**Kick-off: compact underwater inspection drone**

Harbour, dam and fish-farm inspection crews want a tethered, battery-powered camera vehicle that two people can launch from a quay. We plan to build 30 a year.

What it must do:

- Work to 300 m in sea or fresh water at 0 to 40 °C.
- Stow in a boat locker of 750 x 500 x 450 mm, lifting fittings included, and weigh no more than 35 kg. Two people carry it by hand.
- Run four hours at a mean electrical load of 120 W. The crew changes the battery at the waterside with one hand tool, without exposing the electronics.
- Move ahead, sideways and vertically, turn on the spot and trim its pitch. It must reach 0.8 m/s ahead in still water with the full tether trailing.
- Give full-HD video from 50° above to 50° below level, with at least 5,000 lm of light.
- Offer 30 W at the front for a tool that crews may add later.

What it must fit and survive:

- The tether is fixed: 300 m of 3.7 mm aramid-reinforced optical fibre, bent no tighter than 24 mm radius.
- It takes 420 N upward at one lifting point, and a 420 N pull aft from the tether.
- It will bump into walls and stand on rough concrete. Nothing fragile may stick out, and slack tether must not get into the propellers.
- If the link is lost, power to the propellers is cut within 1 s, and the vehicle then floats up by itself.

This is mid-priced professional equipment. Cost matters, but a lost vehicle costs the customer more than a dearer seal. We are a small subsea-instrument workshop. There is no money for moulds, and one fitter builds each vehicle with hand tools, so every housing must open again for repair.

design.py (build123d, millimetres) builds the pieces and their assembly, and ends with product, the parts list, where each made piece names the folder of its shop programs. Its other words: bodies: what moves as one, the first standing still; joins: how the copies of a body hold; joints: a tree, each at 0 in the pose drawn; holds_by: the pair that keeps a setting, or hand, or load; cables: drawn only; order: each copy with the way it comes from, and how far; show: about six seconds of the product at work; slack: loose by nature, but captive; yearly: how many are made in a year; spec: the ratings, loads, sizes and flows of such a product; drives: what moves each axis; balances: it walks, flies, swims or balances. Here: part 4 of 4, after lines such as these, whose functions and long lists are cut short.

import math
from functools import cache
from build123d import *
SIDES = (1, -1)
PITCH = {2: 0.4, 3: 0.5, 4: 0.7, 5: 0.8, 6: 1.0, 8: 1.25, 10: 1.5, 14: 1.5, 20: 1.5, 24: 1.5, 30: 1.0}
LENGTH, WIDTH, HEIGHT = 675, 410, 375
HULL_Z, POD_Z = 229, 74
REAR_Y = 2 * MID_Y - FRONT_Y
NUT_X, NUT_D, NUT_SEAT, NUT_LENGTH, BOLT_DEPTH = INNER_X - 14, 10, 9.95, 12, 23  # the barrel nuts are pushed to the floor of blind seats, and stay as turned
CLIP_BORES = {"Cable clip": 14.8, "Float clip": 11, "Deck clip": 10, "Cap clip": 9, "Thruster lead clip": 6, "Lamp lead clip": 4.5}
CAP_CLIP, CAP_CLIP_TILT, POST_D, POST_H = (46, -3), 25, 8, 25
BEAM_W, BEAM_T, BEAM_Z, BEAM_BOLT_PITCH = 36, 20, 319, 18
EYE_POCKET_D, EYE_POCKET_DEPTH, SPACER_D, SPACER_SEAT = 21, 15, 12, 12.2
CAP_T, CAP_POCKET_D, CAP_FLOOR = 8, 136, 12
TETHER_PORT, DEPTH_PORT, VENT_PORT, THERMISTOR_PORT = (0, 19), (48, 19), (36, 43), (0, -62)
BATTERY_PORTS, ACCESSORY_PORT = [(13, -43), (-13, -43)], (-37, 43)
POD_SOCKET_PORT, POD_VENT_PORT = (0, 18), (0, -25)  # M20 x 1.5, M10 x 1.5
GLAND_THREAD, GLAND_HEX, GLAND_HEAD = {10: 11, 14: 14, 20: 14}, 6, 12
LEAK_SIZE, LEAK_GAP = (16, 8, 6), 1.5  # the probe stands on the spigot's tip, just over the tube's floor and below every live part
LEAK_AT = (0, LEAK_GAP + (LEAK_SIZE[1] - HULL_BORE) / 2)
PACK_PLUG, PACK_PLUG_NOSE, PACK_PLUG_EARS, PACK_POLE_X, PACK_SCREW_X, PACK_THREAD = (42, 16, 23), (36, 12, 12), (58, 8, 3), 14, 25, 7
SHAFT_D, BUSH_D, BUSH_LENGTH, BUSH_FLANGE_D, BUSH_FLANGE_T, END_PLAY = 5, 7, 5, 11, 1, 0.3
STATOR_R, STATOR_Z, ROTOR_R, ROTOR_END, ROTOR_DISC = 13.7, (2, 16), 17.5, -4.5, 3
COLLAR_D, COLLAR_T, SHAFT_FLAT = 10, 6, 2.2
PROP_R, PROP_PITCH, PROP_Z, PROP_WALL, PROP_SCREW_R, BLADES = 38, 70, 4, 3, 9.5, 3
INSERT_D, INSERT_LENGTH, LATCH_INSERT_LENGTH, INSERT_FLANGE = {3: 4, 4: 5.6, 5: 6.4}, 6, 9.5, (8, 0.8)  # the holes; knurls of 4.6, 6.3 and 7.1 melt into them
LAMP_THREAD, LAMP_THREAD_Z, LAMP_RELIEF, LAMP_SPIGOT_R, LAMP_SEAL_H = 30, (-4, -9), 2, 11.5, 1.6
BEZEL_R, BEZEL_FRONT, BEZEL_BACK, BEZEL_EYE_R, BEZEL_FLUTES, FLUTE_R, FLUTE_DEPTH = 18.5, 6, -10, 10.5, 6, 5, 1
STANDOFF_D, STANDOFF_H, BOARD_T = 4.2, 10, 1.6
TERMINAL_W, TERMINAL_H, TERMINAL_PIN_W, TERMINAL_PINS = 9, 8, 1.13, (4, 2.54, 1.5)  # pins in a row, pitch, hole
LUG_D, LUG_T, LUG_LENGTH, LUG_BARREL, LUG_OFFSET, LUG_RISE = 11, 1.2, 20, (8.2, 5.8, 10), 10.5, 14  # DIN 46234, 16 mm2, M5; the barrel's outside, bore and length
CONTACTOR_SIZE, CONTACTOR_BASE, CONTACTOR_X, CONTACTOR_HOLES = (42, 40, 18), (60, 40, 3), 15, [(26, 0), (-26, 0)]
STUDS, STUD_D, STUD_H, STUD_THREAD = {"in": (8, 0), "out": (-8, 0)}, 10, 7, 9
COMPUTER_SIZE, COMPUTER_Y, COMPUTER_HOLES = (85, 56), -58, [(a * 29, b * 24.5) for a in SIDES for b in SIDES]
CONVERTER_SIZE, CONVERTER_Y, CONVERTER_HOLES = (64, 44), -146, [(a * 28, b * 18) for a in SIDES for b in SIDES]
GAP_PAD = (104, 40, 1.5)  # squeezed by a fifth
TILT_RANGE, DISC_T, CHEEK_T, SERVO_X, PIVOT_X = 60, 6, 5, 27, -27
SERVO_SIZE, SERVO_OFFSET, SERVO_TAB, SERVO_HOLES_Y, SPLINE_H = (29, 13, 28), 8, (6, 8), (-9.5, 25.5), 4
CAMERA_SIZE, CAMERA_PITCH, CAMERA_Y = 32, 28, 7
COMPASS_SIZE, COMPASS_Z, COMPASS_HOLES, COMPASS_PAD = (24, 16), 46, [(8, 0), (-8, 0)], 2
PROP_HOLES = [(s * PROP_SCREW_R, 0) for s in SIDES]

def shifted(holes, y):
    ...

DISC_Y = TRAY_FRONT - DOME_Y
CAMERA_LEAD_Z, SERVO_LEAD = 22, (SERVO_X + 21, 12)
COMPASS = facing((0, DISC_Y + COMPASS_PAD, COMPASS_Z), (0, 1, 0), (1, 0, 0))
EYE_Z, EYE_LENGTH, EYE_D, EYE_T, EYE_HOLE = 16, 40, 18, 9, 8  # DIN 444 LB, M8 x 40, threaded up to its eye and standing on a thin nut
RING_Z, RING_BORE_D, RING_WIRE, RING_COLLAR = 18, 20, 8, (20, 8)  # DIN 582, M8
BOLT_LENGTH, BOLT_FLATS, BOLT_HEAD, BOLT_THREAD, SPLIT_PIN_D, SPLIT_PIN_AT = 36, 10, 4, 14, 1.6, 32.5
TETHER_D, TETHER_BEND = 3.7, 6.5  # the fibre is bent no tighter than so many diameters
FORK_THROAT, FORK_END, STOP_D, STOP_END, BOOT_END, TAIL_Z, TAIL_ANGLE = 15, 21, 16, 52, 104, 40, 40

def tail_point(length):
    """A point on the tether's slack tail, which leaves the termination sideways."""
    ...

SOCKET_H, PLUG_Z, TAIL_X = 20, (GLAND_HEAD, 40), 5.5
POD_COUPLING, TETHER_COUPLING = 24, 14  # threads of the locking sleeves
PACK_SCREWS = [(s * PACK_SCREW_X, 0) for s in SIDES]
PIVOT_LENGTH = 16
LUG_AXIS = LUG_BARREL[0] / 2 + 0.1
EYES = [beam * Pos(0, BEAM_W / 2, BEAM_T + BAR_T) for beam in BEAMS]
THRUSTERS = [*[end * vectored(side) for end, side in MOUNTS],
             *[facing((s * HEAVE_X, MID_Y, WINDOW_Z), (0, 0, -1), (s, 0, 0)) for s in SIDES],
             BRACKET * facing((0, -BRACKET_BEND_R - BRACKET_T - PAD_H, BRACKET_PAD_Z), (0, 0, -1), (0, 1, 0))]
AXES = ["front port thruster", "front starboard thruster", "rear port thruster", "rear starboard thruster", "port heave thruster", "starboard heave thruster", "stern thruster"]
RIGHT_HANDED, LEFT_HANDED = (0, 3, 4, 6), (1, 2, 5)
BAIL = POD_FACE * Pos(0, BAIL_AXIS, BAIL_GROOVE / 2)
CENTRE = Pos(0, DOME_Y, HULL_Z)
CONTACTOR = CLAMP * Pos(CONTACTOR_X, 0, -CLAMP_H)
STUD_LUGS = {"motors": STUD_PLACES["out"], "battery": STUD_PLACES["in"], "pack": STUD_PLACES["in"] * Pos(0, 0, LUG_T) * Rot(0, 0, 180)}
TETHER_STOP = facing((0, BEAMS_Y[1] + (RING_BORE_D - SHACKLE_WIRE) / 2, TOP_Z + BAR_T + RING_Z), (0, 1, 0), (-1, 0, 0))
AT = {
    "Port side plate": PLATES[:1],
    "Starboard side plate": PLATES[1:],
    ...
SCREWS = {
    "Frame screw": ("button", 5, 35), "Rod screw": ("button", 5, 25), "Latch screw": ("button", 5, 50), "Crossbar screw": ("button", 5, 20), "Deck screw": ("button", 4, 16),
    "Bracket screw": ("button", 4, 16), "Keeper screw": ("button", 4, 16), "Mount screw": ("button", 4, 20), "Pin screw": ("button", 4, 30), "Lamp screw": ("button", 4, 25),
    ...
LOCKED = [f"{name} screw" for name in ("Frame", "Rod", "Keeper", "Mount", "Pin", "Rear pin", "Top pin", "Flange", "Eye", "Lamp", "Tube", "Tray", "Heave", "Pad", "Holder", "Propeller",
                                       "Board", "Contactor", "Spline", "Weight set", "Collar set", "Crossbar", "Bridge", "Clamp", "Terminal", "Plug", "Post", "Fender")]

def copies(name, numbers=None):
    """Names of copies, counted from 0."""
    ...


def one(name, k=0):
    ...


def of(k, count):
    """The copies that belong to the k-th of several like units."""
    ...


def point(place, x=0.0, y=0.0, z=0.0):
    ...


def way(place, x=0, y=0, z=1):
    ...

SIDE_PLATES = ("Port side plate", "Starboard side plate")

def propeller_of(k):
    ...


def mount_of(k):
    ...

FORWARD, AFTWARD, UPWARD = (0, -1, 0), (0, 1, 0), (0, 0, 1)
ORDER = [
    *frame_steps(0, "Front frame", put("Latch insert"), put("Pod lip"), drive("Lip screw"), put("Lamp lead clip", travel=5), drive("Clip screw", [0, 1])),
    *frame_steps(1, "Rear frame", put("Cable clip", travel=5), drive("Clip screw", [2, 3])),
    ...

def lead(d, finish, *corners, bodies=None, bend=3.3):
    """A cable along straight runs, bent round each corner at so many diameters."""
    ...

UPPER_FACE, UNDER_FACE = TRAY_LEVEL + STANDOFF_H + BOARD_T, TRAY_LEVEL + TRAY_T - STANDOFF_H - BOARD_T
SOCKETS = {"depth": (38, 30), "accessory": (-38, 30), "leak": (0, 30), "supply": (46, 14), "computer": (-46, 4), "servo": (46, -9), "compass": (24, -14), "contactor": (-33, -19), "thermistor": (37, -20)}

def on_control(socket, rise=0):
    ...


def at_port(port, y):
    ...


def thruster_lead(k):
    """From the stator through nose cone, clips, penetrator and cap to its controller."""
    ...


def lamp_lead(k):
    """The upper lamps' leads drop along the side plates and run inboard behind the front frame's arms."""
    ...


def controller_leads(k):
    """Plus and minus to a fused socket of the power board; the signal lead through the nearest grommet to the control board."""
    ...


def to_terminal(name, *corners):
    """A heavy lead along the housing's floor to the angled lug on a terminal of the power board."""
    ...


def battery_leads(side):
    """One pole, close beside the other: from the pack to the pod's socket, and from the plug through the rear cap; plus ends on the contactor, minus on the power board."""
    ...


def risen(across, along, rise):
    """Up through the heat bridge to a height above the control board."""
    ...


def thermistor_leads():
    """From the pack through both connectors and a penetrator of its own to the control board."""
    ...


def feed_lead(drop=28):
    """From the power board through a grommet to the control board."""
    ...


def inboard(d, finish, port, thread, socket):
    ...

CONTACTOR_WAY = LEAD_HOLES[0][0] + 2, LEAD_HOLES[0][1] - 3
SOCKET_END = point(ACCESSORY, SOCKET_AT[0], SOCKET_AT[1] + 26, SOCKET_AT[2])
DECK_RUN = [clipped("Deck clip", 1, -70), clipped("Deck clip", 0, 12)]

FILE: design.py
# Supply rails
#   14.4 V, 115 A at the peak: pack (7 cells of 25 A side by side, protection, 125 A fuse) > its plug > pod socket and plug (150 A) > two 16 mm2 leads (135 A)
#     > the contactor's input, and the power board's return terminal. A third lead of that size runs on from the input to the board's battery terminal.
#   14.4 V, 107 A, motors: contactor (150 A, soft start, current sensor) > 16 mm2 lead > motor terminal > seven 20 A fuses and XT60 sockets (30 A) > 2.5 mm2 leads
#     > motor controllers (30 A) > their screw terminals > three-core leads > stators (15.3 A each). The control board pulses each controller through a white lead.
#   14.4 V, 9 A, control board: battery terminal > a 15 A fuse on the power board > XT30 > three branches, whose small fuses clear a short long before that one:
#     a switch and a 2 A fuse for each of the four lamps (15 W; plus, minus, dimming); a switch and a 3 A fuse for the accessory lead; a 3 A fuse for the converter.
#     Both switches are open until the microcontroller closes them.
#   5 V, 3 A: that converter > computer (which feeds camera and fibre converter) and tilt servo.
#   3.3 V, 0.1 A: regulator on the control board > microcontroller, stop timer, attitude sensor, compass, depth sensor, leak sensor and the pack's thermistor.
# The microcontroller warns the pilot when the pack passes 50 C and cuts the thrust back from 55 C, well before the protection opens at 70 C.
# The heavy leads run in pairs and end far aft of the compass; what is left of their field is taken off in step with the contactor's current sensor.
# Stop: the computer sends a beat for each message from the pilot's console while its stop button is out. A timer on the control board holds the contactor
# closed for 0.5 s after each beat, so the button, a lost fibre or a hung computer cuts the drives without the microcontroller, which can also clear the timer.
# The thrusters are sensorless and have no brakes.
CABLES = [
    *[thruster_lead(k) for k in range(7)],
    *[lamp_lead(k) for k in range(4)],
    *[cable for k in range(7) for cable in controller_leads(k)],
    *[cable for side in SIDES for cable in battery_leads(side)],
    *[to_terminal(name, point(STUD_LUGS[name], LUG_LENGTH, 0, LUG_AXIS)) for name in ("motors", "battery")],
    *thermistor_leads(),
    lead(2.5, "grey plastic", point(CONTACTOR, -CONTACTOR_SIZE[0] / 2, -10, -10), point(CONTACTOR, -55, -10, -10), (*CONTACTOR_WAY, point(CONTACTOR, z=-10)[2]),
         (*CONTACTOR_WAY, UPPER_FACE + 20), on_control(SOCKETS["contactor"], 20), on_control(SOCKETS["contactor"])),
    lead(2.5, "grey plastic", point(CENTRE * COMPASS, z=BOARD_T + 3), (0, -170, HULL_Z + COMPASS_Z), (10, -140, HULL_Z + 52), (10, -30, HULL_Z + 52), on_control(SOCKETS["compass"], 30), on_control(SOCKETS["compass"])),
    lead(10, "#1f5fbf plastic", at_port(ACCESSORY_PORT, REAR_Y + CAP_T - GLAND_THREAD[14]), at_port(ACCESSORY_PORT, 166), (ACCESSORY_PORT[0] - 20, 166, DECK_RUN[0][2] + 4), *DECK_RUN, SOCKET_END),
    inboard(4, "grey plastic", ACCESSORY_PORT, 14, SOCKETS["accessory"]),
    inboard(2.5, "grey plastic", DEPTH_PORT, 10, SOCKETS["depth"]),
    lead(TETHER_D, "yellow plastic", point(TETHER_STOP, z=BOOT_END), point(TETHER_STOP, z=TAIL_Z), point(TETHER_STOP, *tail_point(44)), (24, 182, point(TETHER_STOP)[2]), at_port(TETHER_PORT, 182),
         point(AT["Tether plug"][0], z=PLUG_Z[1]), bodies=["tether"] * 3, bend=TETHER_BEND),
    lead(2, "yellow plastic", point(AT["Tether socket"][0], z=-GLAND_THREAD[10]), at_port(TETHER_PORT, 90), (0, 60, HULL_Z + 48), (0, -70, HULL_Z + 48), (0, -108, UPPER_FACE + 5), (0, CONVERTER_Y + 21, UPPER_FACE + 5), bend=12),
    lead(1.6, "grey plastic", point(AT["Leak sensor"][0], z=LEAK_SIZE[2]), at_port(LEAK_AT, 61), (0, 68, HULL_Z - 40), *risen(-2, -3, 14), on_control(SOCKETS["leak"], 14), on_control(SOCKETS["leak"])),
    feed_lead(),
    lead(3.5, "grey plastic", on_control(SOCKETS["computer"]), on_control(SOCKETS["computer"], 26), (-14, COMPUTER_Y + 24, UPPER_FACE + 26), (-14, COMPUTER_Y + 24, UPPER_FACE + 8)),
    lead(2.5, "red plastic", *[(-16, y, UPPER_FACE + rise) for y, rise in ((COMPUTER_Y - 22, 0), (COMPUTER_Y - 22, 14), (CONVERTER_Y + 16, 14), (CONVERTER_Y + 16, 0))]),
    lead(3.5, "blue plastic", (34, COMPUTER_Y - 18, UPPER_FACE + 7), (34, COMPUTER_Y - 40, UPPER_FACE + 7), (17, CONVERTER_Y + 32, UPPER_FACE + 7), (17, CONVERTER_Y + 21, UPPER_FACE + 7)),
    *[lead(1.3, f"{colour} plastic", point(CENTRE, SERVO_LEAD[0] + dx, SERVO_OFFSET + 6, SERVO_SIZE[1] / 2), point(CENTRE, SERVO_LEAD[0] + dx, SERVO_OFFSET + 6, SERVO_LEAD[1]), point(CENTRE, SERVO_LEAD[0] + dx, DISC_Y + 20, SERVO_LEAD[1]),
           (SERVO_LEAD[0] + dx, -120, UPPER_FACE + 20), (36 + dx, -24, UPPER_FACE + 20), *[Vector(on_control(SOCKETS["servo"], rise)) + (dx, 0, 0) for rise in (20, 0)]) for dx, colour in ((-1.4, "brown"), (0, "red"), (1.4, "orange"))],
    lead(2.5, "black plastic", point(CENTRE, 0, CAMERA_Y + BOARD_T, 0), point(CENTRE, 0, 20, 0), point(CENTRE, 0, 28, CAMERA_LEAD_Z), point(CENTRE, 0, 55, CAMERA_LEAD_Z), (-30, -160, UPPER_FACE + 48), (-34, -125, UPPER_FACE + 48), (-34, -100, UPPER_FACE + 22), (-34, COMPUTER_Y, UPPER_FACE + 22), (-34, COMPUTER_Y, UPPER_FACE + 5), bodies=["camera"] * 2),
]


# Pieces
def made(name, material, finish, **more):
    return {name: {"folder": name.lower().replace(" ", "_"), "material": material, "finish": finish, **more}}


def thread(male, d, start, end):
    return {"male": male, "d": d, "pitch": PITCH[d], "from": list(start), "to": list(end)}


def bought(name, what, material, finish, grams=None, *threads):
    return {name: {"bought": what, "material": material, "finish": finish, **({"grams": grams} if grams else {}), **({"threads": list(threads)} if threads else {})}}


WHITE, BLACK, ANODISED, A4, ALLOY, SHEET = "white plastic", "black plastic", "#17171a anodised", "stainless steel 316", "aluminium 6061-T6", "aluminium 5052-H32"
STANDARD = {"cap": "ISO4762 M", "button": "ISO7380 M", "countersunk": "ISO10642 M", "set": "ISO4026 M", "tapping": "TAPPING "}
PORT_THREAD = {d: thread(True, d, (0, 0, 0), (0, 0, -GLAND_THREAD[d])) for d in GLAND_THREAD}
MOTOR = "flooded brushless outrunner motor 14.4 V 220 W, 0.5 N m, sensorless, encapsulated stator, rotor with 316 shaft"
TILT_SERVO = "metal gear servo 5 V 0.35 N m with potentiometer, 25-tooth spline"
TERMINATION = "aramid termination for 3.7 mm fibre tether, 1 kN, with fork and polyurethane bend restrictor"
PIECES = {}
for entry in [
    *[made(name, "HDPE", WHITE) for name in (*SIDE_PLATES, "Front frame", "Rear frame", "Top beam", "Deck plate", "Pod lip")],
    *[made(name, "foam", "#d9c48c plastic") for name in ("Main float", "Side float")],
    made("Pack cushion", "foam", "black rubber"), made("Pod rail", "acetal (POM)", BLACK),
    made("Crossbar", ALLOY, "#85898e anodised"), made("Socket fender", "PA12", "#77737f plastic"), made("Stern bracket", SHEET, ANODISED), made("Tray", SHEET, "aluminium"),
    *[made(name, A4, "stainless steel") for name in ("Ballast rod", "Trim weight", "Handle bail")],
    *[made(name, ALLOY, ANODISED) for name in ("Guard bar", "Main tube", "Dome flange", "Dome ring", "Rear cap", "Pod tube", "Pod front cap", "Pod rear cap")],
    made("Lamp body", ALLOY, ANODISED, threads=[thread(True, LAMP_THREAD, (0, 0, LAMP_THREAD_Z[0]), (0, 0, LAMP_THREAD_Z[1]))]),
    made("Lamp bezel", ALLOY, ANODISED, threads=[thread(False, LAMP_THREAD, (0, 0, BEZEL_BACK), (0, 0, LAMP_THREAD_Z[0]))]),
    *[made(name, ALLOY, "aluminium") for name in ("Handle keeper", "Heat bridge", "Controller clamp")], made("Dome", "acrylic", "clear"),
    *[made(name, "PA12", BLACK) for name in ("Duct", "Motor base", "Nose cone", "Right thruster mount", "Left thruster mount", "Lamp saddle", "Pod latch", "Pack holder", "Camera mount", "Camera cradle")],
    *[made(name, "PA12", "#2f62b5 plastic") for name in ("Right propeller", "Left propeller")],
    *[made(name, "FR4", "green plastic") for name in ("Control board", "Power board")],
    *[bought(name, f"{STANDARD[kind]}{d}x{length}" + " with thread lock" * (name in LOCKED), A4, "stainless steel") for name, (kind, d, length) in SCREWS.items()],
    bought("Thruster stator", MOTOR, "epoxy", "#20452c plastic", 52),
    bought("Thruster rotor", MOTOR, A4, "blackened steel", 62, *[thread(False, 3, (x, y, ROTOR_END), (x, y, ROTOR_END + ROTOR_DISC)) for x, y in PROP_HOLES]),
    bought("Sleeve bearing", "flanged polymer plain bearing 5 x 7 x 5", "acetal (POM)", "grey plastic"),
    bought("Shaft collar", "DIN 705 shaft collar 5 x 10 x 6", A4, "stainless steel", None, thread(False, 3, (-COLLAR_D / 2, 0, COLLAR_T / 2), (-SHAFT_D / 2, 0, COLLAR_T / 2))),
    *[bought(name, f"knurled heat-set insert M{d} x {INSERT_LENGTH}, stainless", A4, "stainless steel", None, thread(False, d, (0, 0, 0), (0, 0, -INSERT_LENGTH))) for name, d in (("Pad insert", 3), ("Mount insert", 4))],
    bought("Latch insert", "flanged knurled heat-set insert M5 x 9.5, stainless", A4, "stainless steel", None, thread(False, 5, (0, 0, INSERT_FLANGE[1]), (0, 0, -LATCH_INSERT_LENGTH))),
    *[bought(name, f"stainless P-clip {math.ceil(bore)} mm with rubber liner, for M4", A4, "black rubber") for name, bore in CLIP_BORES.items()],
    bought("Clip post", f"spacer sleeve {POST_D} x 4.3 x {POST_H}", A4, "stainless steel"),
    bought("Tether stop", TERMINATION, A4, "stainless steel"), bought("Tether boot", TERMINATION, "TPU", "black rubber"),
    bought("Tether eye", "DIN 582 eye nut M8, 140 kg, 70 kg sideways in the plane of its ring", A4, "stainless steel", None, thread(False, 8, (0, 0, 0), (0, 0, RING_COLLAR[1]))),
    bought("Tether socket", "dry-mate bulkhead connector for one optical fibre, M10 with O-ring, 600 m", ALLOY, ANODISED, 14, PORT_THREAD[10], thread(True, TETHER_COUPLING, (0, 0, SOCKET_H), (0, 0, PLUG_Z[0]))),
    bought("Tether plug", "keyed dry-mate cable plug for one optical fibre, with locking sleeve, 600 m", "acetal (POM)", BLACK, 14, thread(False, TETHER_COUPLING, (0, 0, PLUG_Z[0]), (0, 0, SOCKET_H))),
    bought("Barrel nut", "barrel nut M5, 10 x 12, black-oxide stainless", A4, "blackened steel", None, thread(False, 5, (-NUT_D / 2, 0, 0), (NUT_D / 2, 0, 0))),
    bought("Eye bolt", f"DIN 444 LB eye bolt M8 x {EYE_LENGTH}", A4, "stainless steel", None, thread(True, 8, (0, 0, EYE_Z - EYE_D / 2 - 2 * PITCH[8]), (0, 0, EYE_Z - EYE_LENGTH))),
    bought("Eye thin nut", "ISO4035 M8", A4, "stainless steel"), bought("Eye spacer", f"spacer sleeve {SPACER_D} x 8.4 x {BEAM_T - EYE_POCKET_DEPTH}", A4, "stainless steel"),
    bought("Eye washer", "ISO7089 M8", A4, "stainless steel"), bought("Eye nut", "ISO7040 M8", A4, "stainless steel"),
    bought("Latch washer", "DIN137 M5", A4, "stainless steel"), bought("Latch stop nut", "ISO7040 M5", A4, "stainless steel"),
    bought("Shackle", "bow shackle 6 mm, bolt type", A4, "stainless steel"),
    bought("Shackle pin", f"shackle bolt M6 x {BOLT_LENGTH} with split pin hole", A4, "stainless steel", None, thread(True, 6, (0, 0, BOLT_THREAD - BOLT_LENGTH), (0, 0, -BOLT_LENGTH))),
    bought("Shackle nut", "ISO7040 M6", A4, "stainless steel"), bought("Split pin", f"ISO 1234 split pin {SPLIT_PIN_D} x 12", A4, "stainless steel"),
    bought("Accessory socket", "wet-mate inline connector, 4 pins, with dummy plug and stainless clip", "rubber CR", "#3a3a40 plastic", 30),
    *[bought(name, f"ORING {size}", "rubber NBR", "black rubber") for name, size in (("Dome O-ring", "147x2.5"), ("Main O-ring", "147x3.5"), ("Pod O-ring", "93x3.5"), ("Lamp O-ring", "23x2"))],
    # The face seals of penetrators, sensor, plugs and socket come with them and are not drawn
    bought("Thruster penetrator", "sealed cable gland M10 x 1.5 with O-ring, for 6 mm cable, 950 m", ALLOY, "#b3261e anodised", 10, PORT_THREAD[10]),
    bought("Small penetrator", "sealed cable gland M10 x 1.5 with O-ring, for 4.5 mm cable, 950 m", ALLOY, ANODISED, 10, PORT_THREAD[10]),
    bought("Large penetrator", "sealed cable gland M14 x 1.5 with O-ring, for 10 mm cable, 950 m", ALLOY, "#b3261e anodised", 16, PORT_THREAD[14]),
    bought("Depth sensor", "pressure and temperature sensor 100 bar, 3.3 V, I2C, M10 with O-ring", ALLOY, "#b3261e anodised", 12, PORT_THREAD[10]),
    bought("Vent plug", "vent and relief plug M10 with O-ring", ALLOY, ANODISED, 12, PORT_THREAD[10]),
    bought("Leak sensor", "self-adhesive leak sensor probe 3.3 V", "ABS", "blue plastic", 2),
    bought("Battery pack", "lithium-ion battery pack 4S7P 14.4 V 35 Ah of 25 A cells, potted in an aluminium sleeve, with protection board, thermistor, 125 A fuse and socket", ALLOY, "aluminium", 2650,
           *[thread(False, 3, (x, y, 0), (x, y, -PACK_THREAD)) for x, y in shifted(PACK_SCREWS, POD_SOCKET_PORT[1])]),
    bought("Pack plug", "keyed battery plug, 2 poles of 150 A and 2 signal pins, with crimp contacts and screw ears", "PA6", BLACK, 40),
    bought("Pod socket", "wet-mate bulkhead connector, 2 pins of 150 A and 2 signal pins, M20 with O-ring, with silicone leads 220 long", ALLOY, ANODISED, 85,
           PORT_THREAD[20], thread(True, POD_COUPLING, (0, 0, SOCKET_H), (0, 0, PLUG_Z[0]))),
    bought("Pod plug", "keyed wet-mate cable plug, 2 pins of 150 A and 2 signal pins, with locking sleeve, two 16 mm2 leads and a signal lead", "acetal (POM)", "#b3261e plastic", 70,
           thread(False, POD_COUPLING, (0, 0, PLUG_Z[0]), (0, 0, SOCKET_H))),
    bought("Anode", "sacrificial zinc disc anode 22 x 10, for M4", "zinc", "zinc"),
    bought("Lamp window", "toughened glass window 28 x 4", "glass", "clear"),
    bought("LED module", "LED module 10 to 18 V 15 W 1500 lm with dimming driver, thermal cut-back at 55 C and reflector", ALLOY, "#f2efd8 plastic", 4),
    bought("Standoff", f"STANDOFF M3x{STANDOFF_H}", A4, "stainless steel"),
    bought("Computer", "single-board computer 5 V 5 W with heat sink", "FR4", "#1d6b3a plastic", 55),
    bought("Fibre converter", "Ethernet to optical fibre converter board 5 V 2 W", "FR4", "#1d3f7a plastic", 40),
    bought("Motor controller", "brushless motor controller (ESC) 7 to 26 V 30 A, reversing, with heat spreader and screw terminals for the motor", ALLOY, "#2d6fb8 plastic", 20),
    bought("Contactor", "solid-state contactor 7 to 30 V 150 A, normally open, with soft start, current sensor and 3.3 V input", ALLOY, ANODISED, 85,
           *[thread(False, 5, (x, y, -CONTACTOR_SIZE[2] - STUD_H), (x, y, STUD_THREAD - CONTACTOR_SIZE[2] - STUD_H)) for x, y in STUDS.values()]),
    bought("Gap pad", "self-adhesive thermal gap pad {} x {} x {}, 3 W/mK".format(*GAP_PAD), "silicone", "grey plastic", 16),
    bought("Board terminal", "press-fit power terminal M5, 16 pins, 180 A, tinned", "brass C360", "zinc", None, thread(False, 5, (0, 0, TERMINAL_H), (0, 0, 0.5))),
    bought("Straight lug", "DIN 46234 ring lug 16 mm2, M5, tinned", "copper", "zinc"), bought("Angled lug", "ring lug 16 mm2, M5, bent 90 degrees, tinned", "copper", "zinc"),
    bought("Compass", "three-axis compass sensor module 3.3 V, I2C", "FR4", "#1d3f7a plastic", 2),
    bought("Desiccant", "self-adhesive silica gel sachet 10 g", "fabric", WHITE, 11),
    bought("Camera", "full-HD board camera 5 V 1 W with wide lens", "ABS", BLACK, 28),
    bought("Servo case", TILT_SERVO, "ABS", BLACK, 19),
    bought("Servo output", TILT_SERVO, "steel C45", "steel", 2, thread(False, 2, (0, 0, SPLINE_H), (0, 0, SPLINE_H - 5))),
    bought("Grommet", "grommet for a 16 mm hole, bore 13", "rubber NBR", "black rubber"),
    bought("Pivot pin", f"ISO2338 {SHAFT_D}x{PIVOT_LENGTH}", A4, "stainless steel"),
]:
    PIECES.update(entry)

JOINS = [
    *[[one("Side float", k), one("Main float"), "glue"] for k in range(2)],
    *[[one("Thruster stator", k), one("Motor base", k), "glue"] for k in range(7)],
    *[[one("Sleeve bearing", n), one("Motor base", n // 2), "press"] for n in range(14)],
    *[[one("Pad insert", n), one("Duct", n // 4), "press"] for n in range(28)],
    *[[one("Mount insert", n), one(*mount_of(n // 2)), "press"] for n in range(8)],
    *[[one("Barrel nut", n), (one("Front frame"), one("Rear frame"), *copies("Top beam"))[n // 4], "press"] for n in range(16)],
    *[[one("Barrel nut", 16 + n), one("Top beam", n // 4), "press"] for n in range(8)],
    *[[terminal, one("Power board"), "press"] for terminal in copies("Board terminal")],
    *[[insert, one("Front frame"), "press"] for insert in copies("Latch insert")],
    *[[controller, one("Heat bridge"), "glue"] for controller in copies("Motor controller")],
    *[[one("LED module", k), one("Lamp body", k), "glue"] for k in range(4)],
    *[[standoff, one("Tray"), "press"] for standoff in copies("Standoff")],
    [one("Sleeve bearing", 14), one("Camera mount"), "press"], [one("Pivot pin"), one("Camera cradle"), "press"], [one("Servo output"), one("Camera cradle"), "press"],
    [one("Leak sensor"), one("Rear cap"), "glue"], [one("Desiccant"), one("Tray"), "glue"], [one("Gap pad"), one("Controller clamp"), "glue"],
    [one("Pack cushion"), one("Battery pack"), "glue"],
]


def spin(*turns):
    """Turns of each propeller, positive where it pushes its thruster nose first."""
    return {AXES[k]: 360 * n * (1 if k in RIGHT_HANDED else -1) for k, n in enumerate(turns)}


product = {
    "name": "Compact underwater inspection drone (ROV)",
    "yearly": 30,
    "pieces": PIECES,
    "bodies": {
        "frame": [],
        **{f"{AXES[k]} rotor": [one("Thruster rotor", k), one(*propeller_of(k)), one("Shaft collar", k), one("Collar set screw", k), *copies("Propeller screw", of(k, 2))] for k in range(7)},
        "camera": [one("Camera cradle"), one("Camera"), one("Servo output"), one("Spline screw"), one("Pivot pin"), *copies("Camera screw")],
        "bail": [one("Handle bail")],
        "shackle": [one("Shackle"), one("Shackle pin"), one("Shackle nut"), one("Split pin")],
        "tether": [one("Tether stop"), one("Tether boot"), one("Shackle pin", 1), one("Shackle nut", 1), one("Split pin", 1)],
    },
    "joins": JOINS,
    "joints": [
        *[{"name": name, "type": "hinge", "on": "frame", "moves": f"{name} rotor", "at": point(place, z=PROP_Z), "axis": way(place)} for name, place in zip(AXES, THRUSTERS)],
        {"name": "camera tilt", "type": "hinge", "on": "frame", "moves": "camera", "at": point(CENTRE), "axis": [1, 0, 0], "range": [-TILT_RANGE, TILT_RANGE]},
        {"name": "pod handle", "type": "hinge", "on": "frame", "moves": "bail", "at": point(BAIL), "axis": [-1, 0, 0], "range": [0, 90], "holds_by": "hand"},
        {"name": "shackle", "type": "hinge", "on": "frame", "moves": "shackle", "at": point(EYES[0], z=EYE_Z), "axis": [1, 0, 0], "range": [-110, 110], "slack": True, "holds_by": "hand"},
        {"name": "tether swivel", "type": "hinge", "on": "frame", "moves": "tether", "at": point(EYES[1], z=RING_Z), "axis": [1, 0, 0], "range": [-21, 150], "slack": True, "holds_by": "load"},  # it follows the tether's pull
    ],
    "drives": [
        *[{"joint": name, "by": [one("Thruster stator", k), one("Thruster rotor", k)], "rated": 0.35, "peak": 0.5, "speed": 3500 * 6} for k, name in enumerate(AXES)],
        {"joint": "camera tilt", "by": [one("Servo case"), one("Servo output")], "rated": 0.2, "peak": 0.35, "speed": 60},
    ],
    "balances": True,
    "cables": CABLES,
    "order": ORDER,
    "show": [
        {"move": spin(0, 0, 0, 0, 3, 3, 1), "seconds": 1.2, "steady": True},
        {"light": True, "seconds": 0.4},
        {"move": {**spin(-4, -4, 4, 4, 4, 4, 2), "camera tilt": 50}, "seconds": 1.8},
        {"move": {**spin(-1, -7, 1, 7, 5, 5, 3), "camera tilt": -45}, "seconds": 1.6},
        {"move": {**spin(0, -8, 0, 8, 2, 2, 1), "camera tilt": 0}, "seconds": 1.2},
    ],
    "spec": {"size": [LENGTH, WIDTH, HEIGHT], "grams": 29600, "depth_m": 300, "volts": 14.4, "watts": 120, "run_hours": 4, "ip": 68, "celsius": [0, 40],
             "loads": [{"on": one(name), "newtons": 420, "way": list(direction)} for name, direction in (("Eye bolt", UPWARD), ("Tether eye", AFTWARD))]},
}
